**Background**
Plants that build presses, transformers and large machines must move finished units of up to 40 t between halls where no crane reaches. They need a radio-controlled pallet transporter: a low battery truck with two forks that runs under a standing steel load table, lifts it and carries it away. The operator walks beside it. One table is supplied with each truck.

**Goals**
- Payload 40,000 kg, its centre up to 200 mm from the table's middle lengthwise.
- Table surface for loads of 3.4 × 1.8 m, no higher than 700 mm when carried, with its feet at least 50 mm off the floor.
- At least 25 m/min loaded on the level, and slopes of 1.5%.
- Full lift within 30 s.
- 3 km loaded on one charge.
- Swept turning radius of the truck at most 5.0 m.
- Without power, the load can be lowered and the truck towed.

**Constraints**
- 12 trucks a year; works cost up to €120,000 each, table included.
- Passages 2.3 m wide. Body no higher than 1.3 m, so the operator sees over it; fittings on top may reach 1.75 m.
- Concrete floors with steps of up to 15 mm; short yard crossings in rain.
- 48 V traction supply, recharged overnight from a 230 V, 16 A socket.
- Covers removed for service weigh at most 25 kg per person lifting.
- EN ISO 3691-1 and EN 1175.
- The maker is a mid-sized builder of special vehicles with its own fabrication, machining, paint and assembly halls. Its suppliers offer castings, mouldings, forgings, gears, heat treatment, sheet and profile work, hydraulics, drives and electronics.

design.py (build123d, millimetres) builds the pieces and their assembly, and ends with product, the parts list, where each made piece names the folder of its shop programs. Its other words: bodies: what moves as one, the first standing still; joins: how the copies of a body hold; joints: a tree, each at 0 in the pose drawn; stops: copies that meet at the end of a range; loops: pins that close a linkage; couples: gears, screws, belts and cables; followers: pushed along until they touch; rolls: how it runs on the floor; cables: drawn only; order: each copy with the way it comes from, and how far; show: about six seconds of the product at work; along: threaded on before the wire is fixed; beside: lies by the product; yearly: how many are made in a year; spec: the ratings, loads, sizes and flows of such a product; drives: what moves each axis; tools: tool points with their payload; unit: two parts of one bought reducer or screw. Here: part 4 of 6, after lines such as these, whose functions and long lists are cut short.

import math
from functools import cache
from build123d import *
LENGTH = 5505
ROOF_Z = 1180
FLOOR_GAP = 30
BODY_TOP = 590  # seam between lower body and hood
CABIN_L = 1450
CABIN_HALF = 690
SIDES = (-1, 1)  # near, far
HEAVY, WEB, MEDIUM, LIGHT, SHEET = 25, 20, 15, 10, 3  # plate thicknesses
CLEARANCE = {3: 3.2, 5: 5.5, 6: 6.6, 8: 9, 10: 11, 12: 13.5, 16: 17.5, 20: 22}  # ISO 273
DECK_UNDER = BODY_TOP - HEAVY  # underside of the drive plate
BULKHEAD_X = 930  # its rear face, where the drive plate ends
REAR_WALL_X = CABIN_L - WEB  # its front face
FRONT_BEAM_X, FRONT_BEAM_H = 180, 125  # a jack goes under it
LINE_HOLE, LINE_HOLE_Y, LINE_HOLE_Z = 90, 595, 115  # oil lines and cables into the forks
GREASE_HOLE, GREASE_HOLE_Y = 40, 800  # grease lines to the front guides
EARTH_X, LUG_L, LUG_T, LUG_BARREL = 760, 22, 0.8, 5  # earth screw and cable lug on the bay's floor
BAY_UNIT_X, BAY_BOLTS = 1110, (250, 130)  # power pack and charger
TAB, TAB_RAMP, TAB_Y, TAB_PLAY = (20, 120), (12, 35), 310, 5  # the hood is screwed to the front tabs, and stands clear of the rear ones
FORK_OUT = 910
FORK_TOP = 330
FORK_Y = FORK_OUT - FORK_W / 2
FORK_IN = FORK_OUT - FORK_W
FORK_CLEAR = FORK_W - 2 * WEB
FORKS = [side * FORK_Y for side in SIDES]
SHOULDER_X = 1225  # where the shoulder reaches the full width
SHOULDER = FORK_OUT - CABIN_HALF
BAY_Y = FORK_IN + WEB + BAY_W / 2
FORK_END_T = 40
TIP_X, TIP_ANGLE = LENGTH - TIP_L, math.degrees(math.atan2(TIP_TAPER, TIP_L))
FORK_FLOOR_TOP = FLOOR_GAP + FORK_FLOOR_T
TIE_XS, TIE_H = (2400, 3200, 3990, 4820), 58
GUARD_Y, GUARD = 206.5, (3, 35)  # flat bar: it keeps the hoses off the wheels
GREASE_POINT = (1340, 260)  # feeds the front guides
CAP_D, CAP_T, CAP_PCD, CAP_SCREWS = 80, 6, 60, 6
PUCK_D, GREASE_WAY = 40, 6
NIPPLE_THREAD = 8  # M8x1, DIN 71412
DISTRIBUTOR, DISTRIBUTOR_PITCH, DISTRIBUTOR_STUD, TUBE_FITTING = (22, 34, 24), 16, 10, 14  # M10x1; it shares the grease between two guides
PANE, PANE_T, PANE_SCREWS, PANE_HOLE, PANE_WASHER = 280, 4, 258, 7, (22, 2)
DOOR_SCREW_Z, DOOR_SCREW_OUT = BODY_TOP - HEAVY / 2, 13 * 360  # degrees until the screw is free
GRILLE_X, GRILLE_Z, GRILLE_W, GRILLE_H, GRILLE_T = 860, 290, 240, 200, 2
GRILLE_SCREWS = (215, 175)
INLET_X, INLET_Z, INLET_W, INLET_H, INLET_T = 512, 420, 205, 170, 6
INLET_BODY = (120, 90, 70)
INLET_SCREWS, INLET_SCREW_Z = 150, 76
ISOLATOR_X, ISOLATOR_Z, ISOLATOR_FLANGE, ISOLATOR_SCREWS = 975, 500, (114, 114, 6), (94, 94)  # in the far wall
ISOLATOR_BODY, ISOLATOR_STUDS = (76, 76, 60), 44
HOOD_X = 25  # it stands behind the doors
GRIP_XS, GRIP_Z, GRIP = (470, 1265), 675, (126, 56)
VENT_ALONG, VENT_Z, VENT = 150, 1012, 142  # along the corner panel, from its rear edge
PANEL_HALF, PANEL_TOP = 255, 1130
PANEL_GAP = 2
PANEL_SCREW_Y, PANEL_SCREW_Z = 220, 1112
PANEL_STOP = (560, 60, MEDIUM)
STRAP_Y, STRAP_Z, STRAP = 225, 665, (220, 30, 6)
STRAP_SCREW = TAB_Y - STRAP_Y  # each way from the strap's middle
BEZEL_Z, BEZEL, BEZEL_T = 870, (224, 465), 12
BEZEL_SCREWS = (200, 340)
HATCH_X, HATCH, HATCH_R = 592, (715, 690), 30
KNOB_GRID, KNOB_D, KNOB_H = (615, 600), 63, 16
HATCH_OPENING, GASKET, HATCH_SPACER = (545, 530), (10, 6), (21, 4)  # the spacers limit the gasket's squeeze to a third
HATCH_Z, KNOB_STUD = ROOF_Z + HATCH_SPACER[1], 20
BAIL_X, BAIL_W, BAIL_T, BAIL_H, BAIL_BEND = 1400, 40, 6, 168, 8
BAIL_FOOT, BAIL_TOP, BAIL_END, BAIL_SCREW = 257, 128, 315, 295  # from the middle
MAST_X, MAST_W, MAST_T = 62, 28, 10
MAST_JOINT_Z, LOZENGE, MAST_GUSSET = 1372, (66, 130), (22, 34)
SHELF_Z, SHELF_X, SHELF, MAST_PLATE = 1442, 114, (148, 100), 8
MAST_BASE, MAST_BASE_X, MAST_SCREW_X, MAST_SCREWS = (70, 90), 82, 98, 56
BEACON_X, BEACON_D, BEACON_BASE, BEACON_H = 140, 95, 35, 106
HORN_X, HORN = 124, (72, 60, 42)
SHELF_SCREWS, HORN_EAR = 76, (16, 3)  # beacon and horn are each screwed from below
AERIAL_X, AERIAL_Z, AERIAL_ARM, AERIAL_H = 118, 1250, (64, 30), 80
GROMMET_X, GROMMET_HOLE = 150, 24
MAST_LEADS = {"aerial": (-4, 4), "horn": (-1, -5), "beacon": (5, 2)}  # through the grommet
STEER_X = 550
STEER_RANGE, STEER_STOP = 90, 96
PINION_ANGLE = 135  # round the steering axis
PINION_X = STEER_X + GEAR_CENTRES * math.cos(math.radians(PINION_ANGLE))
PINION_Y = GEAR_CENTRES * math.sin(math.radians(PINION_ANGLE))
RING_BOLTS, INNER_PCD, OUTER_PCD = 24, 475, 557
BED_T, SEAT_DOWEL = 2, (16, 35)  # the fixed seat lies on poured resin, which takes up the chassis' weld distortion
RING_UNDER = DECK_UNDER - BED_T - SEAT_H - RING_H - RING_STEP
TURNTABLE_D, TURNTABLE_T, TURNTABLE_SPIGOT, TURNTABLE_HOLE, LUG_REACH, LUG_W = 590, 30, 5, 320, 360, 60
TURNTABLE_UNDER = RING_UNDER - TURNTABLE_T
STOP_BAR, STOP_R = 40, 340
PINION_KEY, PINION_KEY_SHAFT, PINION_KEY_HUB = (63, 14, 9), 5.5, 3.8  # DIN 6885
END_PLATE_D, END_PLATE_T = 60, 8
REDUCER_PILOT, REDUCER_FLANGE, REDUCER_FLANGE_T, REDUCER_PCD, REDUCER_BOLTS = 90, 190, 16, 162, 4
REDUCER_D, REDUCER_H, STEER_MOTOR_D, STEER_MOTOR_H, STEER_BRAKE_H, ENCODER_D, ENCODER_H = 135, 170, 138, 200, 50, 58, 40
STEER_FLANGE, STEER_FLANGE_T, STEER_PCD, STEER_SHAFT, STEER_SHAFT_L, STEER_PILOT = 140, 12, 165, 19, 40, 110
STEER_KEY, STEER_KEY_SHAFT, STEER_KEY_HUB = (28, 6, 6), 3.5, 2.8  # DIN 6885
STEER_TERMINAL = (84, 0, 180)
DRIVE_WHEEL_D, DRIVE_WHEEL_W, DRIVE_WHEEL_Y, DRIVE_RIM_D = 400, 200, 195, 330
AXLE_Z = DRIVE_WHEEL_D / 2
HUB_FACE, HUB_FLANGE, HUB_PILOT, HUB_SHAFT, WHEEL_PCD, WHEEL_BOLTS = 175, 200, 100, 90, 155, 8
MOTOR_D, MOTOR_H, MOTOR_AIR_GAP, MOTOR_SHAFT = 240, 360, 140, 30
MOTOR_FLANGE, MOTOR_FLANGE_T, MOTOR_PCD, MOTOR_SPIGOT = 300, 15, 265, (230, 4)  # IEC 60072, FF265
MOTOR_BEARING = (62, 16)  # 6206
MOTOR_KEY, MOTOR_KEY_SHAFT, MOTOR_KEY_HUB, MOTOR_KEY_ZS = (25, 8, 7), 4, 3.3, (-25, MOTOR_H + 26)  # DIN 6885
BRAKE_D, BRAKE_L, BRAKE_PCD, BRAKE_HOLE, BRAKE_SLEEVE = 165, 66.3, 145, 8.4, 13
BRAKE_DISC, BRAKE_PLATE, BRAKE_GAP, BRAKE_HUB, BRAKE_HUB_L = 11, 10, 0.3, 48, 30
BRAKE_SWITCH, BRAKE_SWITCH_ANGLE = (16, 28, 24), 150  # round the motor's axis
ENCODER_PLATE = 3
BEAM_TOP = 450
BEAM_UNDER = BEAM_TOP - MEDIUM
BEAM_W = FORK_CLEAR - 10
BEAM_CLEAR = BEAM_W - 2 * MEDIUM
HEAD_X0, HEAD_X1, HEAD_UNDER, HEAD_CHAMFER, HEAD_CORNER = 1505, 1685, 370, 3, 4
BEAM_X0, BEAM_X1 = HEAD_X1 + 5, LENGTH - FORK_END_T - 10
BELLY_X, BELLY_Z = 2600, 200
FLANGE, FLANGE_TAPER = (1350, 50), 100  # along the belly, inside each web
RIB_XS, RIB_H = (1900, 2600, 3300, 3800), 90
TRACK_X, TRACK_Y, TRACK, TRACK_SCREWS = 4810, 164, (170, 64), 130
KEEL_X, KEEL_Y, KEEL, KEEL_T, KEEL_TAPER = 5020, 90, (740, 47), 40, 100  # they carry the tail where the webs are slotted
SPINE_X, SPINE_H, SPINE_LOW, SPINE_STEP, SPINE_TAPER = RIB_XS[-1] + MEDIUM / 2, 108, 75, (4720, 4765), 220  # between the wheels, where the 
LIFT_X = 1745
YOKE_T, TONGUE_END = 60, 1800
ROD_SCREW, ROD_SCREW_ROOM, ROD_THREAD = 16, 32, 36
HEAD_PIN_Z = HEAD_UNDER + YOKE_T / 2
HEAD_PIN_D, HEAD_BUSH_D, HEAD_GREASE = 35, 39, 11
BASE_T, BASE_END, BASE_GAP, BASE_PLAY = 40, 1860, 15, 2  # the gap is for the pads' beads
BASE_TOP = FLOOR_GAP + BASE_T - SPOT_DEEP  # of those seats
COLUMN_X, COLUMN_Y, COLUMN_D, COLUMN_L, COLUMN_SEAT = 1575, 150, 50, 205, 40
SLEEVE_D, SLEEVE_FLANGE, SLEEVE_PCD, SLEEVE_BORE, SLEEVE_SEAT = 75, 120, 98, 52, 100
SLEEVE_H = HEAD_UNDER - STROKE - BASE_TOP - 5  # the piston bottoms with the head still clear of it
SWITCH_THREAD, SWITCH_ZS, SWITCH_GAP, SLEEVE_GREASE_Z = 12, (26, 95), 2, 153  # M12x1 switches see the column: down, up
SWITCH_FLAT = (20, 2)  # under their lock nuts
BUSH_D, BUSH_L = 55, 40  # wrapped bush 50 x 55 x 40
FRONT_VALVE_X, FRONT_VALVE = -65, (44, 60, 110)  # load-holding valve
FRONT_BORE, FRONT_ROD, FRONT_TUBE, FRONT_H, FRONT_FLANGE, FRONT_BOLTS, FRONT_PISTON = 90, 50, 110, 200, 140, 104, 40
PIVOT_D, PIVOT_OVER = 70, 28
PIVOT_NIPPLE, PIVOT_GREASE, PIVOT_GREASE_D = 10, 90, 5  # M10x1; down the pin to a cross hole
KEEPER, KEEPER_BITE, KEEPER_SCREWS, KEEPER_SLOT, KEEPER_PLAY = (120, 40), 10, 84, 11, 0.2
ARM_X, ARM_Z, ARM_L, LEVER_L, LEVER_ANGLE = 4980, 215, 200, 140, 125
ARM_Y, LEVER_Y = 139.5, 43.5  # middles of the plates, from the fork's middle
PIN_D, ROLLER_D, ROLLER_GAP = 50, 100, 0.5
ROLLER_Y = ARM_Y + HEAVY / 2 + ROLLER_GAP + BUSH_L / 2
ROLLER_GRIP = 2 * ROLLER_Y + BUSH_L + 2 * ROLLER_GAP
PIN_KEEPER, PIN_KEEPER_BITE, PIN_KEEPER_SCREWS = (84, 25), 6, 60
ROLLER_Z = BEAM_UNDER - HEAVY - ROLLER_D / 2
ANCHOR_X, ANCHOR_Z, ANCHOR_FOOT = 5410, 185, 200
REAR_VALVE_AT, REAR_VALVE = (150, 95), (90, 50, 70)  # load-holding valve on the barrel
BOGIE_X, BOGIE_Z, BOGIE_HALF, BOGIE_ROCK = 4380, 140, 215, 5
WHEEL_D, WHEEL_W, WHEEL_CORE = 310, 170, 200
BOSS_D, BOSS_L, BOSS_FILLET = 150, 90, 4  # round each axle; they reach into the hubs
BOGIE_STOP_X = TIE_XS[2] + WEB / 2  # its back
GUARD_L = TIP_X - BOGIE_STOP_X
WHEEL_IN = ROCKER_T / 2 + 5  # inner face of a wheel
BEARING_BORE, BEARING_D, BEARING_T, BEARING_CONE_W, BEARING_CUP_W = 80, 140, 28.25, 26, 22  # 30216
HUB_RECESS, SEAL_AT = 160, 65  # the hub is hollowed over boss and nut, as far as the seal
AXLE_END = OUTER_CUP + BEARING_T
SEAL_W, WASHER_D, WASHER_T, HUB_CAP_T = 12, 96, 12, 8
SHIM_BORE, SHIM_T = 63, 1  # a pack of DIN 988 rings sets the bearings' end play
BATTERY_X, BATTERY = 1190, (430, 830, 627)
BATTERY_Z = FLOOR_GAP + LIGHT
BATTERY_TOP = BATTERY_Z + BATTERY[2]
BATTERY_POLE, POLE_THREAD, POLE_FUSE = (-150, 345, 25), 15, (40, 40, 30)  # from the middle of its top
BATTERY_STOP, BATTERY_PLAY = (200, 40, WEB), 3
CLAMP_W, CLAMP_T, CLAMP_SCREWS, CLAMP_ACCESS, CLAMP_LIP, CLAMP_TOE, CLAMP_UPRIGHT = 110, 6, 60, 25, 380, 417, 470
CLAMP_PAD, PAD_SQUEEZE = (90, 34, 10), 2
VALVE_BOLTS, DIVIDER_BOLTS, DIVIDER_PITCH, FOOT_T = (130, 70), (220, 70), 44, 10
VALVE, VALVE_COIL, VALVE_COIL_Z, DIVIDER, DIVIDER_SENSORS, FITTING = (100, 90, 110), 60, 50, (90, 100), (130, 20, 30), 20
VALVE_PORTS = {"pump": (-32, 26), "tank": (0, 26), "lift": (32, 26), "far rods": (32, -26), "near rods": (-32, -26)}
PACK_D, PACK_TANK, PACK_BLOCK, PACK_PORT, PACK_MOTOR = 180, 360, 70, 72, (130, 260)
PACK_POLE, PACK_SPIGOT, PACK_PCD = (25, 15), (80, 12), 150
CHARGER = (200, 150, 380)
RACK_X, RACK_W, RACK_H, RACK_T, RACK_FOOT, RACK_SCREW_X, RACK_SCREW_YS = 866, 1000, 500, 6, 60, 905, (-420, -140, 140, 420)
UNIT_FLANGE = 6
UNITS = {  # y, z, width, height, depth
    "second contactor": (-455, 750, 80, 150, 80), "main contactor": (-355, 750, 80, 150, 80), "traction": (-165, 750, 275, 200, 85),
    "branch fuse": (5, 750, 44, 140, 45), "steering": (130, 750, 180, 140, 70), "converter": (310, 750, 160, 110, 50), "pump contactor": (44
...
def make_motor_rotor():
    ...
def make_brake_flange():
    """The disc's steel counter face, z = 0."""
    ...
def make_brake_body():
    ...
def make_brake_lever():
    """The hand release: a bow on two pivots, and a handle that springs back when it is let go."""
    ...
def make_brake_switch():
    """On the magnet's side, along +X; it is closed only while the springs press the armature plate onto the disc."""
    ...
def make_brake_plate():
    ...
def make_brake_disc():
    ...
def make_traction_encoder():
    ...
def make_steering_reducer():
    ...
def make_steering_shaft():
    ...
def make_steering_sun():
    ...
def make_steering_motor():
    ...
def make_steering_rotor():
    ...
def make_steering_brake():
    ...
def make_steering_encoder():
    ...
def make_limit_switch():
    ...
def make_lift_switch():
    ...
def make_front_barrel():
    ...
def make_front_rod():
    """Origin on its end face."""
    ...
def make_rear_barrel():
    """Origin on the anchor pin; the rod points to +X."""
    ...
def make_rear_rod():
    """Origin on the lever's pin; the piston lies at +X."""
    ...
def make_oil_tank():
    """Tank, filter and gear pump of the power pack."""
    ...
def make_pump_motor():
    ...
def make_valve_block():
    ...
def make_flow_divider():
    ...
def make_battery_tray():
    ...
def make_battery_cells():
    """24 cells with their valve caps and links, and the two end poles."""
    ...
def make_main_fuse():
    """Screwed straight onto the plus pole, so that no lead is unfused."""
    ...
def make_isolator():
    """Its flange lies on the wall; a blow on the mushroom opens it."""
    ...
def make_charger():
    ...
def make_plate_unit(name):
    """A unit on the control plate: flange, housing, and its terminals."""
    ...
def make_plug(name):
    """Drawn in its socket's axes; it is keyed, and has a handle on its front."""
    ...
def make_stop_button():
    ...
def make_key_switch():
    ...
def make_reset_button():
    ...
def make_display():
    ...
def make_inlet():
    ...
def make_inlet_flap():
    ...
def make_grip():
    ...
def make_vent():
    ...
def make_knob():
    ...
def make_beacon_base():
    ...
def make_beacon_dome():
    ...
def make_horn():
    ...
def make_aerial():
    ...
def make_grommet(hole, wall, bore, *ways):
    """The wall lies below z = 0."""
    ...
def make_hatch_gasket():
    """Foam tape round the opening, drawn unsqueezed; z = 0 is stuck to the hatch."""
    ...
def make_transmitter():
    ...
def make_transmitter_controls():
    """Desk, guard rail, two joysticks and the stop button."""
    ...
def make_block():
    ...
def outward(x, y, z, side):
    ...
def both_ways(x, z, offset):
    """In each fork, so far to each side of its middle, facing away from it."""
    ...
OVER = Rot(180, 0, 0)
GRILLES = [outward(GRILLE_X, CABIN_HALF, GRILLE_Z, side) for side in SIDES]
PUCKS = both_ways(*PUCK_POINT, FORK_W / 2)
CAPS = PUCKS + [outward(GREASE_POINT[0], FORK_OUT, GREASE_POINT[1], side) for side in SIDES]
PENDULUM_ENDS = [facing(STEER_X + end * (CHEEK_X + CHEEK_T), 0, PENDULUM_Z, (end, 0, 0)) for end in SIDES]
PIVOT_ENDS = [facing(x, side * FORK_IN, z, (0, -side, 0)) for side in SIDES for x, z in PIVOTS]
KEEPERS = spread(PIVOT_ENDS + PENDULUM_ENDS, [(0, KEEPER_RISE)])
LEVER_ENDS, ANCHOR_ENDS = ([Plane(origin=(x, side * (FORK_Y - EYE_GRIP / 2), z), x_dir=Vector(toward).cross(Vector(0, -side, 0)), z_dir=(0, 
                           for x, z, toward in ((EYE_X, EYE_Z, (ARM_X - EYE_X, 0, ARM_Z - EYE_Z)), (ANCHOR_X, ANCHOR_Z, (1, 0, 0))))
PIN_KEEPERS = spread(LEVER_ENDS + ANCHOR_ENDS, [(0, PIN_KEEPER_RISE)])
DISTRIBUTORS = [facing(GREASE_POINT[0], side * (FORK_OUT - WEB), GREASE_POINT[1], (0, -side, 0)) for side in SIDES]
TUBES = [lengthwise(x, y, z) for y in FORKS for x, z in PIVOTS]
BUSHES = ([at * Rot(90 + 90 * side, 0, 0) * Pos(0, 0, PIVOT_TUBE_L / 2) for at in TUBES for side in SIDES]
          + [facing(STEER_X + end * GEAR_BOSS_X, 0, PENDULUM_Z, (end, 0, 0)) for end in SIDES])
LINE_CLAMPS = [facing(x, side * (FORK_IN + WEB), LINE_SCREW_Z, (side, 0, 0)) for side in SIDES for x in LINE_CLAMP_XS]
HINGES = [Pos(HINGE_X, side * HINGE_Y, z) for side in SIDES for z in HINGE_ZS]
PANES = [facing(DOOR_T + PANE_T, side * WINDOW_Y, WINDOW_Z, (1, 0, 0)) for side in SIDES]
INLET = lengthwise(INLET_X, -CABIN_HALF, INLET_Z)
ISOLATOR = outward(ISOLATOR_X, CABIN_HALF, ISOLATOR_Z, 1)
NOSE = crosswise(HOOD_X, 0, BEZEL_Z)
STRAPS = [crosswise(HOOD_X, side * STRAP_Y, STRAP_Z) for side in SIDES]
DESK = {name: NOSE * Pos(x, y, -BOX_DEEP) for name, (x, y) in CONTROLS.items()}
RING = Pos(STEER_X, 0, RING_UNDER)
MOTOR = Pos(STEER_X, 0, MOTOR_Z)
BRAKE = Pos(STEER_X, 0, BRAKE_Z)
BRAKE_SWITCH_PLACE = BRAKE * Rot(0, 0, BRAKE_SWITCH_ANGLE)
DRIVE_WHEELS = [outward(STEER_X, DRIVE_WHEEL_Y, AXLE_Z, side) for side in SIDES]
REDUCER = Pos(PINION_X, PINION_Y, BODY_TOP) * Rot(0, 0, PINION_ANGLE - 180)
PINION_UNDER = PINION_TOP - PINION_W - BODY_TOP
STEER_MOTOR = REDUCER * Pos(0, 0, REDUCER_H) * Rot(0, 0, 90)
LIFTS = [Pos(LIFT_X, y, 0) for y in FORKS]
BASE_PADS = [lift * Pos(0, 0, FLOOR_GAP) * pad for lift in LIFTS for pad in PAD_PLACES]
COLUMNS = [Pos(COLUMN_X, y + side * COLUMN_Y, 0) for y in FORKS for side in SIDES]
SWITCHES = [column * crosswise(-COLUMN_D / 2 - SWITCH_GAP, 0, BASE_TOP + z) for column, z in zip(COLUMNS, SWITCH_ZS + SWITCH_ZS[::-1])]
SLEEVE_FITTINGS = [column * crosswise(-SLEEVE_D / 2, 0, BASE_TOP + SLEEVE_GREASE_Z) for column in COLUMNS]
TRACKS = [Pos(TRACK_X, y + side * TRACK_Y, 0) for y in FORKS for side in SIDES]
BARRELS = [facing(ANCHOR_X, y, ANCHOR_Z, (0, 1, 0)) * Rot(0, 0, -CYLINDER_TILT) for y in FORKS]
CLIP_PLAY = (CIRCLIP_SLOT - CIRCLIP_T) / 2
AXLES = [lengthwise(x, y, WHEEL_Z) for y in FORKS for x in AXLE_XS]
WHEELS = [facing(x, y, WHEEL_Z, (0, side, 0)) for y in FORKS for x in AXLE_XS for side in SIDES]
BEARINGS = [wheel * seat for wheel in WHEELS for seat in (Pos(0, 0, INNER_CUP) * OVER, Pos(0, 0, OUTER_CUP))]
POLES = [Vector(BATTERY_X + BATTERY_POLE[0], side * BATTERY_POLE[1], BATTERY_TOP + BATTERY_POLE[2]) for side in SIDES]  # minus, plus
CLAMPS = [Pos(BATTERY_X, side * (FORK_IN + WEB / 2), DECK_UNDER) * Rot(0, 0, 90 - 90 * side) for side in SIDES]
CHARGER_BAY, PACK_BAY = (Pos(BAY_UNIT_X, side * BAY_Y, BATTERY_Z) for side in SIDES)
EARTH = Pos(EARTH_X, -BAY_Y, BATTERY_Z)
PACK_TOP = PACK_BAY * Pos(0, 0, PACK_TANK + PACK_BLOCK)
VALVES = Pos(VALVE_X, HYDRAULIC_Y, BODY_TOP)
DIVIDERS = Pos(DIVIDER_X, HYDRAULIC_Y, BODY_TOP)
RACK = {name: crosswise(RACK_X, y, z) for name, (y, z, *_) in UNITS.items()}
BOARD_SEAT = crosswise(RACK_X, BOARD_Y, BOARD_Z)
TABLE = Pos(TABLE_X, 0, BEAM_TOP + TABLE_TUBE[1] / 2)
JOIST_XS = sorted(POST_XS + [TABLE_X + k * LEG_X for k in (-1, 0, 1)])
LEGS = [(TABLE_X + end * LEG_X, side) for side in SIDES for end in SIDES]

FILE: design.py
BLOCKS = [Pos(BLOCK_X + column * BLOCK_PITCH, 0, TABLE_TOP + SILL[2] + row * (BLOCK[2] + BATTEN[2])) for column, row in STACK]

if __name__ == "__main__":
    assembly = Compound(children=[
        *[lengthwise(CABIN_L, side * (FORK_IN + WEB / 2), FLOOR_GAP) * make_inner_web() for side in SIDES],  # Inner web
        *[lengthwise(SHOULDER_X, side * (FORK_OUT - WEB / 2), FLOOR_GAP) * make_outer_web() for side in SIDES],  # Outer web
        crosswise(CABIN_L - WEB / 2, 0, FLOOR_GAP) * make_rear_wall(),  # Rear wall-1
        crosswise(BULKHEAD_X - MEDIUM / 2, 0, (DECK_UNDER + FLOOR_GAP) / 2) * make_bulkhead(),  # Bulkhead-1
        crosswise(FRONT_BEAM_X + WEB / 2, 0, DECK_UNDER - FRONT_BEAM_H / 2) * make_front_beam(),  # Front beam-1
        Pos(STEER_X, 0, DECK_UNDER) * make_drive_plate(),  # Drive plate-1
        lengthwise(REAR_WALL_X, LIGHT / 2 - CABIN_HALF, FLOOR_GAP) * make_near_side_wall(),  # Near side wall-1
        lengthwise(REAR_WALL_X, CABIN_HALF - LIGHT / 2, FLOOR_GAP) * make_far_side_wall(),  # Far side wall-1
        Pos((REAR_WALL_X + BULKHEAD_X) / 2, 0, FLOOR_GAP) * make_battery_floor(),  # Battery floor-1
        *[facing(BATTERY_X + end * (BATTERY[0] / 2 + BATTERY_PLAY), 0, BATTERY_Z, (end, 0, 0)) * make_battery_stop() for end in SIDES],  # Battery stop
        *[Pos(BAY_UNIT_X, side * BAY_Y, FLOOR_GAP) * make_bay_floor() for side in SIDES],  # Bay floor
        *[Pos(SHOULDER_X - SHOULDER / 2, side * (CABIN_HALF + SHOULDER / 2), (FORK_TOP + FLOOR_GAP) / 2) * Rot(0, 0, -90 - 45 * side) * make_shoulder() for side in SIDES],  # Shoulder
        *[Pos(CABIN_L, side * CABIN_HALF, FORK_TOP - LIGHT / 2) * Rot(90 - 90 * side, 0, 0) * make_shoulder_top() for side in SIDES],  # Shoulder top
        *[at * make_base_pad() for at in BASE_PADS],  # Base pad
        *[Pos(BASE_END, y, FLOOR_GAP) * make_fork_floor() for y in FORKS],  # Fork floor
        *[Pos(BOGIE_STOP_X + GUARD_L / 2, side * (FORK_Y - GUARD_Y), FORK_FLOOR_TOP + GUARD[1] / 2) * make_line_guard() for side in SIDES],  # Line guard
        *[crosswise(x, side * FORK_Y, FORK_FLOOR_TOP) * Rot(0, 90 + 90 * side, 0) * make_fork_tie() for side in SIDES for x in TIE_XS],  # Fork tie
        *[lengthwise(BOGIE_STOP_X, y, FORK_FLOOR_TOP) * make_bogie_stop() for y in FORKS],  # Bogie stop
        *[Pos(LENGTH - FORK_END_T, side * (FORK_IN + WEB), (FORK_TOP + FLOOR_GAP) / 2) * Rot(90 + 90 * side, 0, 0) * Rot(0, 0, -90) * make_fork_end() for side in SIDES],  # Fork end
        *[Pos(TIP_X, side * FORK_OUT, (FORK_TOP + FLOOR_GAP) / 2) * Rot(90 + 90 * side, 0, 0) * Rot(0, 0, TIP_ANGLE) * make_tip_cheek() for side in SIDES],  # Tip cheek
        *[lengthwise(ANCHOR_X, y + side * LEVER_Y, ANCHOR_Z) * make_anchor_lug() for y in FORKS for side in SIDES],  # Anchor lug
        *[Pos(STEER_X, 0, TURNTABLE_UNDER) * Rot(0, 0, side * STEER_STOP) * Pos(STOP_R, side * (LUG_W + STOP_BAR) / 2) * make_steering_stop() for side in SIDES],  # Steering stop
        *[facing(x, side * TAB_Y, BODY_TOP, (0, end, 0)) * make_hood_tab() for x, end in ((HOOD_X + SHEET, -1), (CABIN_L - SHEET - TAB_PLAY, 1)) for side in SIDES],  # Hood tab
        *[at * make_grille_frame() for at in GRILLES],  # Grille frame
        *[at * make_grille() for at in GRILLES],  # Grille
        *[at * make_button_screw(6, 12) for at in spread(GRILLES, corners_of(GRILLE_SCREWS), GRILLE_T)],  # Grille screw
        *[at * OVER * make_guide_puck() for at in PUCKS],  # Guide puck
        *[at * make_grease_cap() for at in CAPS],  # Grease cap
        *[at * make_sunk_screw(5, 16) for at in spread(CAPS, circle_of(CAP_PCD, CAP_SCREWS), CAP_T)],  # Cap screw
        *[at * Pos(0, 0, CAP_T) * make_nipple(NIPPLE_THREAD) for at in CAPS],  # Cap nipple
        *[at * make_grease_distributor() for at in DISTRIBUTORS],  # Grease distributor
        *[at * make_line_clamp() for at in LINE_CLAMPS],  # Line clamp
        *[at * crosswise(-WEB, 0, 0) * make_button_screw(6, 35) for at in LINE_CLAMPS],  # Line screw
        *[crosswise(REAR_WALL_X, side * LINE_HOLE_Y, LINE_HOLE_Z) * make_grommet(LINE_HOLE, WEB, LINE_HOLE - 8) for side in SIDES],  # Line grommet
        *[crosswise(REAR_WALL_X, side * GREASE_HOLE_Y, GREASE_POINT[1]) * make_grommet(GREASE_HOLE, WEB, GREASE_HOLE - 8) for side in SIDES],  # Grease grommet
        EARTH * make_earth_lug(),  # Earth lug-1
        EARTH * Pos(0, 0, LUG_T) * make_cap_screw(6, 10),  # Earth screw-1
        INLET * make_inlet(),  # Inlet-1
        INLET * make_inlet_flap(),  # Inlet flap-1
        *[INLET * Pos(x, INLET_SCREW_Z, INLET_T) * make_button_screw(6, 16) for x, _ in pair_of(INLET_SCREWS)],  # Inlet screw
        ISOLATOR * make_isolator(),  # Isolator-1
        *[at * make_button_screw(6, 16) for at in spread([ISOLATOR], corners_of(ISOLATOR_SCREWS), ISOLATOR_FLANGE[2])],  # Isolator screw

        Pos(0, 0, FLOOR_GAP) * make_near_door(),  # Near door-1
        Pos(0, 0, FLOOR_GAP) * make_far_door(),  # Far door-1
        *[at * make_hinge_pin_half() for at in HINGES],  # Hinge pin half
        *[at * make_hinge_socket_half() for at in HINGES],  # Hinge socket half
        *[at * Pos(0, 0, -PANE_T) * make_pane() for at in PANES],  # Pane
        *[at * make_washer(CLEARANCE[6], *PANE_WASHER) for at in spread(PANES, corners_of((PANE_SCREWS, PANE_SCREWS)))],  # Pane washer
        *[at * make_button_screw(6, 12) for at in spread(PANES, corners_of((PANE_SCREWS, PANE_SCREWS)), PANE_WASHER[1])],  # Pane screw
        crosswise(0, 0, DOOR_SCREW_Z) * make_flange_bolt(),  # Door screw-1

        Pos(0, 0, BODY_TOP) * make_near_hood_side(),  # Near hood side-1
        Pos(0, 0, BODY_TOP) * make_far_hood_side(),  # Far hood side-1
        Pos(0, 0, ROOF_Z) * make_roof(),  # Roof-1
        *[Pos(x, y, ROOF_Z - SHEET) * make_roof_pad() for x, y in ROOF_SCREWS],  # Roof pad
        *[facing(CABIN_L - SHEET - TAB_PLAY, side * TAB_Y, STRAP_Z, (1, 0, 0)) * make_shoulder_screw() for side in SIDES],  # Hood screw
        Pos(HATCH_X, 0, HATCH_Z) * make_hatch_gasket(),  # Hatch gasket-1
        Pos(HATCH_X, 0, HATCH_Z) * make_hatch(),  # Hatch-1
        *[Pos(HATCH_X + x, y, ROOF_Z) * make_washer(8.4, *HATCH_SPACER) for x, y in corners_of(KNOB_GRID)],  # Hatch spacer
        *[Pos(HATCH_X + x, y, HATCH_Z + SHEET) * make_knob() for x, y in corners_of(KNOB_GRID)],  # Knob
        *[on_corner(side, VENT_ALONG, VENT_Z) * make_vent() for side in SIDES],  # Vent
        *[outward(x, CABIN_HALF, GRIP_Z, side) * make_grip() for side in SIDES for x in GRIP_XS],  # Grip
        crosswise(HOOD_X + SHEET + PANEL_STOP[2], 0, PANEL_TOP - 2 * PANEL_GAP) * make_panel_stop(),  # Panel stop-1
        NOSE * Pos(0, 0, -SHEET) * make_nose_panel(),  # Nose panel-1
        *[facing(HOOD_X + SHEET, side * (STRAP_Y - STRAP_SCREW), STRAP_Z, (1, 0, 0)) * make_weld_nut() for side in SIDES],  # Panel nut
        *[crosswise(HOOD_X, side * PANEL_SCREW_Y, PANEL_SCREW_Z) * make_button_screw(8, 16) for side in SIDES],  # Panel screw
        *[at * make_strap() for at in STRAPS],  # Strap
        *[at * make_button_screw(8, 20) for at in spread(STRAPS, pair_of(2 * STRAP_SCREW), STRAP[2])],  # Strap screw
        NOSE * make_bezel(),  # Bezel-1
        NOSE * Pos(0, 0, -SHEET) * make_control_box(),  # Control box-1
        *[at * make_sunk_screw(6, 25) for at in spread([NOSE], corners_of(BEZEL_SCREWS), BEZEL_T)],  # Bezel screw
        *[at * OVER * make_lock_nut() for at in spread([NOSE], corners_of(BEZEL_SCREWS), -2 * SHEET)],  # Bezel nut
        DESK["stop"] * make_stop_button(),  # Stop button-1
        DESK["key"] * make_key_switch(),  # Key switch-1
        DESK["reset"] * make_reset_button(),  # Reset button-1
        DESK["display"] * make_display(),  # Display-1
        *[at * Pos(0, 0, -SHEET) * OVER * make_panel_nut() for at in DESK.values()],  # Button nut
        Pos(BAIL_X, 0, ROOF_Z) * make_bail(),  # Bail-1
        *[Pos(BAIL_X, side * BAIL_SCREW, ROOF_Z + BAIL_T) * make_button_screw(8, 20) for side in SIDES],  # Bail screw
        Pos(MAST_BASE_X, 0, ROOF_Z) * make_mast_base(),  # Mast base-1
        *[Pos(MAST_SCREW_X, side * MAST_SCREWS / 2, ROOF_Z + MAST_PLATE) * make_button_screw(8, 20) for side in SIDES],  # Mast screw
        lengthwise(MAST_X, MAST_T, MAST_JOINT_Z) * make_mast_post(),  # Mast post-1
        lengthwise(MAST_X, 0, MAST_JOINT_Z) * make_mast_head(),  # Mast head-1
        lengthwise(MAST_X, -MAST_T, MAST_JOINT_Z) * make_hex_bolt(10, 20),  # Mast bolt-1
        Pos(SHELF_X, 0, SHELF_Z) * make_mast_shelf(),  # Mast shelf-1
        Pos(BEACON_X, 0, SHELF_Z + MAST_PLATE) * make_beacon_base(),  # Beacon base-1
        Pos(BEACON_X, 0, SHELF_Z + MAST_PLATE + BEACON_BASE) * make_beacon_dome(),  # Beacon dome-1
        *[Pos(BEACON_X, side * SHELF_SCREWS / 2, SHELF_Z) * OVER * make_button_screw(6, 16) for side in SIDES],  # Beacon screw
        Pos(HORN_X, 0, SHELF_Z) * make_horn(),  # Horn-1
        *[Pos(HORN_X, side * SHELF_SCREWS / 2, SHELF_Z - HORN_EAR[1]) * OVER * make_button_screw(6, 10) for side in SIDES],  # Horn screw
        Pos(MAST_X + MAST_W / 2, MAST_T / 2, AERIAL_Z - MAST_PLATE) * make_aerial_arm(),  # Aerial arm-1
        Pos(AERIAL_X, MAST_T / 2, AERIAL_Z) * make_aerial(),  # Aerial-1
        Pos(GROMMET_X, 0, ROOF_Z) * make_grommet(GROMMET_HOLE, SHEET, 5, *MAST_LEADS.values()),  # Grommet-1

        *[Pos(STEER_X + x, y, BODY_TOP - SEAT_DOWEL[1]) * make_seat_dowel() for x, y in SEAT_DOWELS],  # Seat dowel
        Pos(STEER_X, 0, DECK_UNDER - BED_T) * make_ring_bed(),  # Ring bed-1
        Pos(STEER_X, 0, DECK_UNDER - BED_T) * OVER * make_ring_seat(),  # Ring seat-1
        RING * make_inner_ring(),  # Inner ring-1
        RING * Rot(0, 0, PINION_ANGLE) * make_toothed_ring(),  # Toothed ring-1
        *[Pos(STEER_X + x, y, BODY_TOP) * make_cap_screw(16, 70) for x, y in circle_of(INNER_PCD, RING_BOLTS)],  # Ring bolt
        Pos(STEER_X, 0, TURNTABLE_UNDER) * make_turntable(),  # Turntable-1
        *[Pos(STEER_X + x, y, TURNTABLE_UNDER) * OVER * make_cap_screw(16, 60) for x, y in circle_of(OUTER_PCD, RING_BOLTS)],  # Turntable bolt
        *[at * make_pendulum_cheek() for at in PENDULUM_ENDS],  # Pendulum cheek
        *[at * make_pendulum_pin() for at in PENDULUM_ENDS],  # Pendulum pin
        Pos(STEER_X, 0, AXLE_Z) * make_gear_case(),  # Gear case-1
        MOTOR * make_gear_input(),  # Gear input-1
        *[outward(STEER_X, 0, AXLE_Z, side) * make_gear_hub() for side in SIDES],  # Gear hub
        *[at * make_drive_rim() for at in DRIVE_WHEELS],  # Drive rim
        *[at * make_drive_tyre() for at in DRIVE_WHEELS],  # Drive tyre
        *[at * make_hex_bolt(16, 45) for at in spread(DRIVE_WHEELS, circle_of(WHEEL_PCD, WHEEL_BOLTS), HUB_FACE + WEB - DRIVE_WHEEL_Y)],  # Wheel bolt
        MOTOR * make_motor_case(),  # Motor case-1
        MOTOR * Pos(0, 0, MOTOR_H / 2) * make_motor_stator(),  # Motor stator-1
        MOTOR * make_motor_rotor(),  # Motor rotor-1
        *[MOTOR * Pos(0, 0, MOTOR_H / 2 + side * (MOTOR_H / 2 - HEAVY + MOTOR_BEARING[1] / 2)) * make_motor_bearing() for side in SIDES],  # Motor bearing
        *[MOTOR * at * make_key(*MOTOR_KEY) for at in MOTOR_KEY_PLACES],  # Motor key
        *[at * make_cap_screw(12, 35) for at in spread([MOTOR], circle_of(MOTOR_PCD, 4, 45), MOTOR_FLANGE_T)],  # Motor screw
        BRAKE * make_brake_flange(),  # Brake flange-1
        BRAKE * make_brake_body(),  # Brake body-1
        BRAKE * make_brake_lever(),  # Brake lever-1
        BRAKE_SWITCH_PLACE * make_brake_switch(),  # Brake switch-1
        BRAKE * make_brake_plate(),  # Brake plate-1
        BRAKE * make_brake_disc(),  # Brake disc-1
        BRAKE * Pos(0, 0, BRAKE_L) * make_traction_encoder(),  # Traction encoder-1
        *[at * make_cap_screw(8, 100) for at in spread([BRAKE], circle_of(BRAKE_PCD, 3, 90), BRAKE_L + ENCODER_PLATE)],  # Brake screw
        REDUCER * make_steering_reducer(),  # Steering reducer-1
        REDUCER * make_steering_shaft(),  # Steering shaft-1
        STEER_MOTOR * make_steering_sun(),  # Steering sun-1
        STEER_MOTOR * STEER_KEY_PLACE * make_key(*STEER_KEY),  # Steering key-1
        *[at * make_cap_screw(10, 25) for at in spread([STEER_MOTOR], circle_of(STEER_PCD, 4, 45), STEER_FLANGE_T)],  # Steering screw
        STEER_MOTOR * make_steering_motor(),  # Steering motor-1
        STEER_MOTOR * make_steering_rotor(),  # Steering rotor-1
        STEER_MOTOR * Pos(0, 0, STEER_MOTOR_H) * make_steering_brake(),  # Steering brake-1
        STEER_MOTOR * Pos(0, 0, STEER_MOTOR_H + STEER_BRAKE_H) * make_steering_encoder(),  # Steering encoder-1
        *[at * make_cap_screw(12, 40) for at in spread([REDUCER], circle_of(REDUCER_PCD, REDUCER_BOLTS), REDUCER_FLANGE_T)],  # Reducer screw
        REDUCER * PINION_KEY_PLACE * make_key(*PINION_KEY),  # Pinion key-1
        REDUCER * Pos(0, 0, PINION_UNDER) * make_pinion(),  # Pinion-1
        REDUCER * Pos(0, 0, PINION_UNDER) * OVER * make_pinion_plate(),  # Pinion plate-1
        REDUCER * Pos(0, 0, PINION_UNDER - END_PLATE_T) * OVER * make_hex_bolt(12, 30),  # Pinion bolt-1
        *[Pos(x, y, RING_UNDER + 2 * SWITCH_GAP) * make_limit_switch() for x, y in LIMIT_POINTS],  # Limit switch
        *[Pos(x, y) * at * make_limit_nut() for at in (Pos(0, 0, BODY_TOP), Pos(0, 0, DECK_UNDER) * OVER) for x, y in LIMIT_POINTS],  # Limit nut

        *[at * Pos(0, 0, FLOOR_GAP) * make_lift_base() for at in LIFTS],  # Lift base
        *[at * OVER * make_sunk_screw(12, 40) for at in spread(BASE_PADS, PAD_SCREWS)],  # Base screw
        *[at * Pos(0, 0, BASE_TOP) * make_front_barrel() for at in LIFTS],  # Front barrel
        *[at * Pos(0, 0, HEAD_UNDER) * make_front_rod() for at in LIFTS],  # Front rod
        *[at * make_cap_screw(12, 45) for at in spread(LIFTS, corners_of((FRONT_BOLTS, FRONT_BOLTS)), BASE_TOP + HEAVY)],  # Barrel screw
        *[at * Pos(0, 0, BASE_TOP) * make_guide_sleeve() for at in COLUMNS],  # Guide sleeve
        *[at * Pos(0, 0, BASE_TOP + SLEEVE_H - down) * make_wrapped_bush(COLUMN_D, BUSH_D, BUSH_L) for at in COLUMNS for down in (SLEEVE_SEAT - BUSH_L / 2, BUSH_L / 2)],  # Guide bush
        *[at * make_cap_screw(10, 35) for at in spread(COLUMNS, circle_of(SLEEVE_PCD, 4, 45), BASE_TOP + MEDIUM)],  # Sleeve screw
        *[at * make_lift_switch() for at in SWITCHES],  # Lift switch
        *[at * Pos(0, 0, (SLEEVE_D - COLUMN_D) / 2 - SWITCH_FLAT[1] - SWITCH_GAP) * make_switch_nut() for at in SWITCHES],  # Switch nut
        *[at * make_tube_fitting() for at in SLEEVE_FITTINGS],  # Tube fitting
        *[at * Pos(0, 0, HEAD_UNDER) * make_guide_column() for at in COLUMNS],  # Guide column
        *[at * Pos(0, 0, HEAD_UNDER) * make_lift_head() for at in LIFTS],  # Lift head
        *[at * Pos(0, 0, HEAD_UNDER + YOKE_T) * make_cap_screw(ROD_SCREW, 90) for at in LIFTS],  # Rod screw
        *[Pos(COLUMN_X, y, HEAD_UNDER + YOKE_T) * make_head_plate() for y in FORKS],  # Head plate

        *[at * Pos(0, 0, BEAM_TOP) * make_sunk_screw(12, 45) for at in COLUMNS],  # Column screw
        *[lengthwise(LIFT_X, y, HEAD_PIN_Z) * make_head_pin() for y in FORKS],  # Head pin
        *[at * make_flush_nipple() for at in both_ways(LIFT_X, HEAD_PIN_Z, BEAM_W / 2)],  # Head nipple
        *[Pos(BEAM_X0, y, BEAM_UNDER) * make_beam_top() for y in FORKS],  # Beam top
        *[lengthwise(LIFT_X, y + side * (BEAM_W - MEDIUM) / 2, HEAD_PIN_Z) * make_beam_web() for y in FORKS for side in SIDES],  # Beam web
        *[at * make_wrapped_bush(HEAD_PIN_D, HEAD_BUSH_D, MEDIUM) for at in both_ways(LIFT_X, HEAD_PIN_Z, (BEAM_W - MEDIUM) / 2)],  # Head bush
        *[crosswise(x, y, BEAM_UNDER - RIB_H / 2) * make_beam_rib() for y in FORKS for x in RIB_XS],  # Beam rib
        *[lengthwise(KEEL_X, y + side * KEEL_Y, BEAM_UNDER) * make_beam_keel() for y in FORKS for side in SIDES],  # Beam keel
        *[lengthwise(SPINE_X, y, BEAM_UNDER) * make_beam_spine() for y in FORKS],  # Beam spine
        *[Pos(BELLY_X + FLANGE[0] / 2, y + side * BEAM_CLEAR / 2, BELLY_Z + MEDIUM / 2) * Rot(0, 0, 90 - 90 * side) * make_beam_flange() for y in FORKS for side in SIDES],  # Beam flange
        *[at * Pos(0, 0, BEAM_UNDER - HEAVY) * make_roller_track() for at in TRACKS],  # Roller track
        *[at * make_sunk_screw(12, 35) for at in spread(TRACKS, pair_of(TRACK_SCREWS), BEAM_TOP)],  # Track screw

        *[at * make_pivot_tube() for at in TUBES],  # Pivot tube
        *[at * make_pivot_bush() for at in BUSHES],  # Pivot bush
        *[at * make_pivot_pin() for at in PIVOT_ENDS],  # Pivot pin
        *[at * Pos(0, 0, PIVOT_OVER) * make_nipple(PIVOT_NIPPLE) for at in PIVOT_ENDS + PENDULUM_ENDS],  # Pivot nipple
        *[at * make_keeper() for at in KEEPERS],  # Keeper
        *[at * make_hex_bolt(10, 25) for at in spread(KEEPERS, pair_of(KEEPER_SCREWS), LIGHT)],  # Keeper bolt
        *[lengthwise(ARM_X, y + side * ARM_Y, ARM_Z) * Rot(0, 0, arm_angle(0)) * make_lift_arm() for y in FORKS for side in SIDES],  # Lift arm
        *[lengthwise(ARM_X, y + side * LEVER_Y, ARM_Z) * Rot(0, 0, arm_angle(0) + LEVER_ANGLE) * make_lift_lever() for y in FORKS for side in SIDES],  # Lift lever
        *[lengthwise(ROLLER_X, y, ROLLER_Z) * make_roller_pin() for y in FORKS],  # Roller pin
        *[at * make_flush_nipple() for at in both_ways(ROLLER_X, ROLLER_Z, BEAM_W / 2 - 1)],  # Roller nipple
        *[at * make_roller() for at in both_ways(ROLLER_X, ROLLER_Z, ROLLER_Y)],  # Roller
        *[at * make_wrapped_bush(PIN_D, BUSH_D, BUSH_L) for at in both_ways(ROLLER_X, ROLLER_Z, ROLLER_Y)],  # Roller bush
        *[at * make_circlip() for at in both_ways(ROLLER_X, ROLLER_Z, ROLLER_GRIP / 2 + CLIP_PLAY)],  # Roller circlip
        *[at * make_rear_barrel() for at in BARRELS],  # Rear barrel
        *[lengthwise(EYE_X, y, EYE_Z) * Rot(0, 0, CYLINDER_TILT) * make_rear_rod() for y in FORKS],  # Rear rod
        *[at * make_cylinder_pin() for at in LEVER_ENDS],  # Lever pin
        *[at * make_cylinder_pin() for at in ANCHOR_ENDS],  # Anchor pin
        *[at * Pos(0, 0, PIVOT_OVER) * make_nipple(PIVOT_NIPPLE) for at in LEVER_ENDS + ANCHOR_ENDS],  # Eye nipple
        *[at * make_pin_keeper() for at in PIN_KEEPERS],  # Pin keeper
        *[at * make_cap_screw(8, 25) for at in spread(PIN_KEEPERS, pair_of(PIN_KEEPER_SCREWS), LIGHT)],  # Pin keeper screw
        *[lengthwise(BOGIE_X, y, BOGIE_Z) * make_rocker() for y in FORKS],  # Rocker
        *[at * make_wheel_axle() for at in AXLES],  # Wheel axle
        *[at * Pos(0, 0, -BOSS_L / 2) * OVER * make_axle_nut() for at in AXLES],  # Axle nut
        *[at * Pos(0, 0, WHEEL_IN) * make_wheel_hub() for at in WHEELS],  # Wheel hub
        *[at * Pos(0, 0, WHEEL_IN) * make_load_tyre() for at in WHEELS],  # Load tyre
        *[at * Pos(0, 0, SEAL_AT) * make_wheel_seal() for at in WHEELS],  # Wheel seal
        *[at * make_bearing_cup() for at in BEARINGS],  # Bearing cup
        *[at * make_bearing_cone() for at in BEARINGS],  # Bearing cone
        *[at * Pos(0, 0, AXLE_END - SHIM_T) * make_washer(SHIM_BORE, BEARING_BORE, SHIM_T) for at in WHEELS],  # Axle shim
        *[at * Pos(0, 0, AXLE_END) * make_axle_washer() for at in WHEELS],  # Axle washer
        *[at * Pos(0, 0, AXLE_END + WASHER_T) * make_hex_bolt(16, 45) for at in WHEELS],  # Axle bolt
        *[at * Pos(0, 0, WHEEL_IN + WHEEL_W - HUB_CAP_T) * make_hub_cap() for at in WHEELS],  # Hub cap
        *[at * Pos(0, 0, WHEEL_IN + WHEEL_W) * make_set_screw(8, HUB_CAP_T) for at in WHEELS],  # Hub plug

        Pos(BATTERY_X, 0, BATTERY_Z) * make_battery_tray(),  # Battery tray-1
        Pos(BATTERY_X, 0, BATTERY_Z) * make_battery_cells(),  # Battery cells-1
        Pos(POLES[1]) * make_main_fuse(),  # Main fuse-1
        *[at * make_battery_clamp() for at in CLAMPS],  # Battery clamp
        *[at * Pos(0, CLAMP_LIP - FORK_IN - WEB / 2, BATTERY_TOP - PAD_SQUEEZE - DECK_UNDER) * make_clamp_pad() for at in CLAMPS],  # Clamp pad
        *[at * make_hex_bolt(10, 25) for at in spread(CLAMPS, pair_of(CLAMP_SCREWS), CLAMP_T)],  # Clamp bolt
        CHARGER_BAY * make_charger(),  # Charger-1
        PACK_BAY * make_oil_tank(),  # Oil tank-1
        PACK_TOP * make_pump_motor(),  # Pump motor-1
        *[at * make_cap_screw(8, 20) for at in spread([CHARGER_BAY, PACK_BAY], corners_of(BAY_BOLTS), FOOT_T)],  # Bay screw
        *[at * make_cap_screw(8, 25) for at in spread([PACK_TOP], circle_of(PACK_PCD, 4), FOOT_T)],  # Pump screw
        VALVES * make_valve_block(),  # Valve block-1
        *[at * make_cap_screw(8, 25) for at in spread([VALVES], corners_of(VALVE_BOLTS), FOOT_T)],  # Valve screw
        DIVIDERS * make_flow_divider(),  # Flow divider-1
        *[at * make_cap_screw(8, 25) for at in spread([DIVIDERS], corners_of(DIVIDER_BOLTS), FOOT_T)],  # Divider screw
        Pos(RACK_X, 0, BODY_TOP) * make_control_plate(),  # Control plate-1
        *[Pos(RACK_SCREW_X, y, BODY_TOP + RACK_T) * make_cap_screw(8, 20) for y in RACK_SCREW_YS],  # Plate screw
        RACK["battery socket"] * make_plate_unit("battery socket"),  # Battery socket-1
        RACK["battery socket"] * make_plug("battery socket"),  # Battery plug-1
        RACK["hood socket"] * make_plate_unit("hood socket"),  # Hood socket-1
        RACK["hood socket"] * make_plug("hood socket"),  # Hood plug-1
        RACK["fuse box"] * make_plate_unit("fuse box"),  # Fuse box-1
        RACK["branch fuse"] * make_plate_unit("branch fuse"),  # Branch fuse-1
        RACK["main contactor"] * make_plate_unit("main contactor"),  # Main contactor-1
        RACK["second contactor"] * make_plate_unit("second contactor"),  # Second contactor-1
        RACK["pump contactor"] * make_plate_unit("pump contactor"),  # Pump contactor-1
        RACK["traction"] * make_plate_unit("traction"),  # Traction controller-1
        RACK["steering"] * make_plate_unit("steering"),  # Steering controller-1
        RACK["converter"] * make_plate_unit("converter"),  # Converter-1
        RACK["vehicle"] * make_plate_unit("vehicle"),  # Vehicle controller-1
        RACK["safety"] * make_plate_unit("safety"),  # Safety relay-1
        RACK["radio"] * make_plate_unit("radio"),  # Radio receiver-1
        *[at * make_cap_screw(6, 12) for name in UNITS for at in spread([RACK[name]], unit_screws(name), UNIT_FLANGE)],  # Unit screw
        *[at * make_standoff() for at in spread([BOARD_SEAT], corners_of(BOARD_HOLES))],  # Standoff
        BOARD_SEAT * Pos(0, 0, STANDOFF) * make_output_board(),  # Output board-1
        *[at * make_cap_screw(3, 6) for at in spread([BOARD_SEAT], corners_of(BOARD_HOLES), STANDOFF + BOARD_T)],  # Board screw
        Pos(*TRANSMITTER_AT, 0) * make_transmitter(),  # Transmitter-1
        Pos(*TRANSMITTER_AT, TRANSMITTER[2]) * make_transmitter_controls(),  # Transmitter desk-1

        *[TABLE * Pos(0, side * TABLE_SIDE_Y) * Rot(0, 0, 90 - 90 * side) * make_table_side() for side in SIDES],  # Table side
        *[TABLE * Pos(end * (TABLE_L - TABLE_TUBE[0]) / 2, 0) * Rot(0, 0, -90 * end) * make_table_end() for end in SIDES],  # Table end
        *[TABLE * Pos(x - TABLE_X, 0) * Rot(0, 0, 90) * make_table_joist() for x in JOIST_XS],  # Table joist
        Pos(TABLE_X, 0, TABLE_TOP - TABLE_PLATE) * make_table_plate(),  # Table plate-1
        *[Pos(x, side * TABLE_SIDE_Y, BEAM_TOP - POST_H / 2) * Rot(0, 90, 0) * make_table_post() for side in SIDES for x in POST_XS],  # Table post
        *[outward(x, TABLE_W / 2 - LEG_RECESS - LEG_PANEL / 2, BEAM_TOP - POST_H / 2, side) * make_leg_panel() for x, side in LEGS],  # Leg panel
        *[Pos(x, side * TABLE_SIDE_Y, FOOT_Z) * make_table_foot() for x, side in LEGS],  # Table foot
        *[Pos(SILL_X, side * TABLE_SIDE_Y, TABLE_TOP) * make_sill() for side in SIDES],  # Sill
        *[at * make_block() for at in BLOCKS],  # Concrete block
        *[at * Pos(0, side * BATTEN_Y, BLOCK[2]) * make_batten() for at in BLOCKS for side in SIDES],  # Batten
    ])


# ---- Cables and oil lines
# 48 V, 420 Ah battery, in 70 mm2: 355 A fuse on the pole, plug, isolator in the far wall, fuse box and two contactors in series, then
#   traction controller, 420 A peak: three phases, 24 V brake and encoder, in an arch over the steering axis;
#   a 125 A branch fuse, and behind it in 16 mm2:
#   steering controller, 60 A peak: four-core motor cable, 24 V brake, encoder and both limit switches;
#   pump contactor and pump motor, 85 A; the truck lifts only at rest.
# The charger, 50 A in 10 mm2 through the fuse box's 63 A way, takes 230 V from the inlet, whose earth is screwed to the chassis.
# Keyed 48 V, 10 A: from the fuse box's tap through the key switch to the converter, and to the key inputs through which both motor
#   controllers precharge; the contactors close only after that.
# 24 V, 12 A from the converter; every thin cable has two cores or more:
#   vehicle controller, 1 A: display, lift switches, stroke and pressure sensors, charger's interlock, CAN to radio and motor controllers.
#     It weighs the load by the pressures in the four cylinders. Over 42 t in all or 20 t on one bogie, or with the load's centre
#     more than 300 from the table's middle, it stops the lift, locks out travel and allows only lowering.
#     It counts loaded tight turns, and blocks lifting when the rockers are due for exchange;
#   radio receiver, 0.5 A;
#   safety relay, 6 A: the stop button and the radio's stop open two channels. It drops both contactors, the controllers' enable
#     inputs, which sets the brakes, and the output board's supply. The reset button reaches its reset input through the hood's plug;
#     it resets only if its feedback loop is closed: both mirror contacts, and the switch that shows the traction brake to be set;
#   output board, 4 A: lift and lower coils, pump contactor's coil, beacon and horn.
# The seven leads of desk and mast end in one plug and come off with the hood.
# Oil, 10 L/min with relief at 165 bar: pump, valve block, flow divider, the four piston sides, each limited to 165 bar; the rod sides
#   return through the valve block, which limits them to 50 bar. Without power, its hand pump lowers the load, and the brake's lever
#   frees the truck for towing for as long as it is held.
# In the cabin, leads that run together are tied into looms; the ties are left out

POWER, STEER_POWER, BRANCH, WIRE, SIGNAL, EARTH_WIRE, OIL = 16, 12, 9, 6, 5, 4, 12  # diameters
CABLE_BEND = 3.2  # diameters
PLUS, MINUS, PHASE, CONTROL, PIPE = "red rubber", "black rubber", "orange rubber", "grey rubber", "black rubber"
LANES, POWER_LANE = {k: 764 - 7 * k for k in range(-4, 12)}, 5  # x, in front of the control plate
LOFTS = [1105 + 7 * k for k in range(10)]  # z, over it
CROSS_X, RUN_Y, PIPE_V = 930, 455, 7 - FORK_CLEAR / 2  # behind the plate, over the girders, and from a fork's middle along its inner web
BAY_RUN_Y = 565  # up from the isolator, and round the plate's near end
LINE_ZS = (43, 52, 61)  # hose, cable and hose in the line clamps
HOOD_LEADS = ("aerial", "beacon", "horn", "stop", "reset", "key", "display")  # along the plug's top


def cable(d, finish, *corners, onto="chassis", riding=0):
    """Straight runs with rounded corners. Where it ends on a moving body, so many bends ride along, and the one before them is left free."""
    points = [Vector(corner) for corner in corners]
    ways = [(b - a).normalized() for a, b in zip(points, points[1:])]
    stations = [(points[0], ways[0])]
    for corner, before, after in zip(points[1:], ways, ways[1:]):
        back = CABLE_BEND * d * math.tan(math.radians(before.get_angle(after)) / 2)
        stations += [(corner - before * back, before), (corner + after * back, after)]
    stations.append((points[-1], ways[-1]))
    last = len(stations) - 1 - 2 * riding
    through = [("chassis", *station) for station in stations[:last - 2 * (onto != "chassis")]] + [(onto, *station) for station in stations[last:]]
    return {"d": d, "finish": finish, "through": [[body, [round(v, 1) for v in at], [round(v, 3) for v in way]] for body, at, way in through]}


def point(place, *local):
    return (place * Pos(*local)).position


def terminal(unit, name):
    if unit == "board":
        return point(BOARD_SEAT, *BOARD_PLUGS[name], STANDOFF + BOARD_T)
    y, z = TERMINALS[unit][name]
    return point(RACK[unit], -y, z, UNITS[unit][4])


def leaving(unit, name, lane, *heights):
    """Out of a terminal into a lane, and up or down it."""
    start = terminal(unit, name)
    return [start, *[(LANES[lane], start.Y, z) for z in (start.Z, *heights)]]


def jumper(d, finish, start, end, lane, *heights):
    return cable(d, finish, *leaving(*start, lane, *heights), *reversed(leaving(*end, lane, *heights)))


def dropping(end, height):
    return [(end.X, end.Y, height), end]


def in_fork(side, x, v, z):
    return x, side * (FORK_Y + v), z


def into_fork(side, height, drop_x, v, z):
    """Over the girder, down the bay and toward the hole in the rear wall."""
    return [(drop_x, side * RUN_Y, height), in_fork(side, drop_x, v, height), in_fork(side, drop_x, v, z)]


def to_rear(side, v, z, low, port):
    """Past the front cylinder, along the web and up to the valve on the rear barrel."""
    end = point(BARRELS[side > 0], REAR_VALVE_AT[0] + port, REAR_VALVE_AT[1], -side * REAR_VALVE[2] / 2)
    return [in_fork(side, BASE_END + 30, v, z), in_fork(side, BASE_END + 230, PIPE_V, low), in_fork(side, end.X, PIPE_V, low), in_fork(side, end.X, PIPE_V, end.Z), end]


def plug_top(name, y):
    return point(RACK[name], -y, UNITS[name][3] / 2 - 2 * UNIT_EDGE + PLUGS[name][1], PLUG_Z)


def battery_lead(finish, pole, y):
    top = plug_top("battery socket", y)
    return cable(POWER, finish, *reversed(dropping(pole, LOFTS[5])), (pole.X, top.Y, LOFTS[5]), *dropping(top, LOFTS[5]))


def isolator_lead(stud, height, *rest):
    """From a stud up the far bay, and across behind the control plate."""
    end = point(ISOLATOR, -stud * ISOLATOR_STUDS / 2, 0, -ISOLATOR_BODY[2] - TERMINAL_H)
    return cable(POWER, PLUS, end, (end.X, BAY_RUN_Y, end.Z), (end.X, BAY_RUN_Y, height), (end.X, rest[0][1], height), *rest)


def motor_lead(d, finish, name, lane, height, turn_x, *ends, unit="traction"):
    """Up and over the steering axis, then down to what turns."""
    out = leaving(unit, name, lane, height)
    return cable(d, finish, *out, (turn_x, ends[0].Y, height), (ends[0].X, ends[0].Y, height), *ends, onto="pendulum", riding=len(ends) - 1)


def to_pump(finish, pole, *start):
    return cable(BRANCH, finish, *start, (pole.X, *start[-1][1:]), *dropping(pole, start[-1][2]))


def to_charger(finish, unit, name, lane, end, y):
    out = leaving(unit, name, lane)
    return cable(WIRE, finish, *out, (LANES[lane], y, out[0].Z), (end.X - 80, y, out[0].Z), *dropping(end, out[0].Z))


def hood_lead(name, loft):
    return list(reversed(dropping(plug_top("hood socket", 12 * (HOOD_LEADS.index(name) - 3)), LOFTS[loft])))


def to_desk(name, x):
    end, out = point(DESK[name], 0, 0, -CONTROL_DEEP), hood_lead(name, 2)
    return cable(SIGNAL, CONTROL, *out, (x, *out[1][1:]), (x, end.Y, end.Z), end)


def to_mast(name, loft, *rest):
    """Under the roof and up through the grommet."""
    (x, y), out = MAST_LEADS[name], hood_lead(name, loft)
    return cable(SIGNAL, MINUS, *out, (GROMMET_X + 150, *out[1][1:]), (GROMMET_X + x, y, LOFTS[loft]), (GROMMET_X + x, y, ROOF_Z + 20), *rest)


def to_valves(unit, name, lane, end, *heights):
    """To a plug on the near side of the valve block or the flow divider."""
    out = leaving(unit, name, lane, *heights)
    height = out[-1][2]
    return cable(SIGNAL, CONTROL, *out, *[(LANES[lane], end.Y - 60, height)] * (unit != "board"), *dropping(end - (0, 60, 0), height), end)


def to_bay(name, side, x, height):
    """From the vehicle controller over the plate, and behind it to a girder."""
    out = leaving("vehicle", name, 0, LOFTS[0])
    return [*out, (x, out[0].Y, LOFTS[0]), (x, out[0].Y, height), (x, side * RUN_Y, height)]


def oil_line(start, side, height):
    return [*reversed(dropping(start, height)), (CROSS_X, start.Y, height), (CROSS_X, side * RUN_Y, height)]


def to_guide(side, way):
    """A grease tube, from the distributor through the rear wall to a sleeve."""
    start = point(DISTRIBUTORS[side > 0], 0, way * DISTRIBUTOR_PITCH / 2, DISTRIBUTOR[2] + TUBE_FITTING)
    end, turn_x = point(SLEEVE_FITTINGS[2 * (side > 0) + (side == way)], 0, 0, TUBE_FITTING), CABIN_L + 30 + 6 * way
    return cable(GREASE_WAY, "white plastic", start, (start.X, side * GREASE_HOLE_Y, start.Z), (turn_x, side * GREASE_HOLE_Y, start.Z), (turn_x, end.Y, end.Z), end)


PUMP_POLES = [point(PACK_TOP, 0, side * PACK_POLE[0], PACK_MOTOR[1] + PACK_POLE[1]) for side in SIDES]
PUMP_PORTS = [point(PACK_TOP, -PACK_PORT, side * PACK_PORT, FITTING) for side in SIDES]
PORTS = {name: point(VALVES, x, y, VALVE[2] + FITTING) for name, (x, y) in VALVE_PORTS.items()}
OUTLETS = [point(DIVIDERS, (1.5 - k) * DIVIDER_PITCH, 0, DIVIDER[1] + FITTING) for k in range(4)]
DIVIDER_INLET = point(DIVIDERS, -2 * DIVIDER_PITCH - WEB / 2, 0, DIVIDER[1] / 2)
VALVE_PLUGS = {name: point(VALVES, x, -VALVE[1] / 2 - VALVE_COIL, z)
               for name, x, z in (("lift", VALVE[0] / 4, VALVE_COIL_Z), ("lower", -VALVE[0] / 4, VALVE_COIL_Z), ("pressure", 0, VALVE[2] - 15))}
DIVIDER_PLUG = point(DIVIDERS, -DIVIDER_PITCH, -DIVIDER[0] / 2 - DIVIDER_SENSORS[1], DIVIDER[1] / 2)
OIL_ZS = [760 + 14 * k for k in range(8)]
CHARGER_TOP = [point(CHARGER_BAY, x, 0, CHARGER[2]) for x in (-32, 0, 32)]
INLET_EARTH, EARTH_END = point(INLET, 0, -INLET_BODY[1] / 2, -INLET_BODY[2] / 2), point(EARTH, -LUG_L, 0, LUG_BARREL / 2)
BRAKE_LEAD = point(BRAKE, -BRAKE_D / 2, 0, BRAKE_L / 2 + 10)
BRAKE_SWITCH_LEAD = point(BRAKE_SWITCH_PLACE, (BRAKE_D + BRAKE_SWITCH[0]) / 2, 0, BRAKE_DISC + BRAKE_PLATE + BRAKE_GAP + BRAKE_SWITCH[2])
STEER_LEADS = {"motor": point(STEER_MOTOR, *STEER_TERMINAL), "encoder": point(STEER_MOTOR, 0, 0, STEER_MOTOR_H + STEER_BRAKE_H + ENCODER_H + 12)}
STEER_BRAKE_LEAD = Vector(PINION_X + STEER_MOTOR_D / 2 - 8, PINION_Y, BODY_TOP + REDUCER_H + STEER_MOTOR_H + STEER_BRAKE_H / 2)
FRONT_PORT_X = LIFT_X + FRONT_VALVE_X - FRONT_VALVE[0] / 2
FUSE_IN = terminal("fuse box", "in")
MAST_LEAD_X = MAST_X + MAST_W / 2 + 8

CABLES = [
    battery_lead(PLUS, POLES[1] + (0, 0, POLE_FUSE[2]), 20), battery_lead(MINUS, POLES[0], -20),
    isolator_lead(-1, LOFTS[5], *reversed(leaving("battery socket", "plus", POWER_LANE, LOFTS[5]))),
    isolator_lead(1, FUSE_IN.Z, (LANES[POWER_LANE], -BAY_RUN_Y, FUSE_IN.Z), *reversed(leaving("fuse box", "in", POWER_LANE))),
    jumper(POWER, PLUS, ("fuse box", "out"), ("second contactor", "in"), POWER_LANE),
    jumper(POWER, PLUS, ("second contactor", "out"), ("main contactor", "in"), POWER_LANE),
    jumper(POWER, PLUS, ("main contactor", "out"), ("traction", "plus"), POWER_LANE),
    jumper(POWER, MINUS, ("traction", "minus"), ("battery socket", "minus"), POWER_LANE),
    jumper(BRANCH, PLUS, ("traction", "link plus"), ("branch fuse", "in"), 2),
    jumper(BRANCH, PLUS, ("branch fuse", "out"), ("steering", "plus"), 2),
    jumper(BRANCH, MINUS, ("traction", "link minus"), ("steering", "minus"), 4),
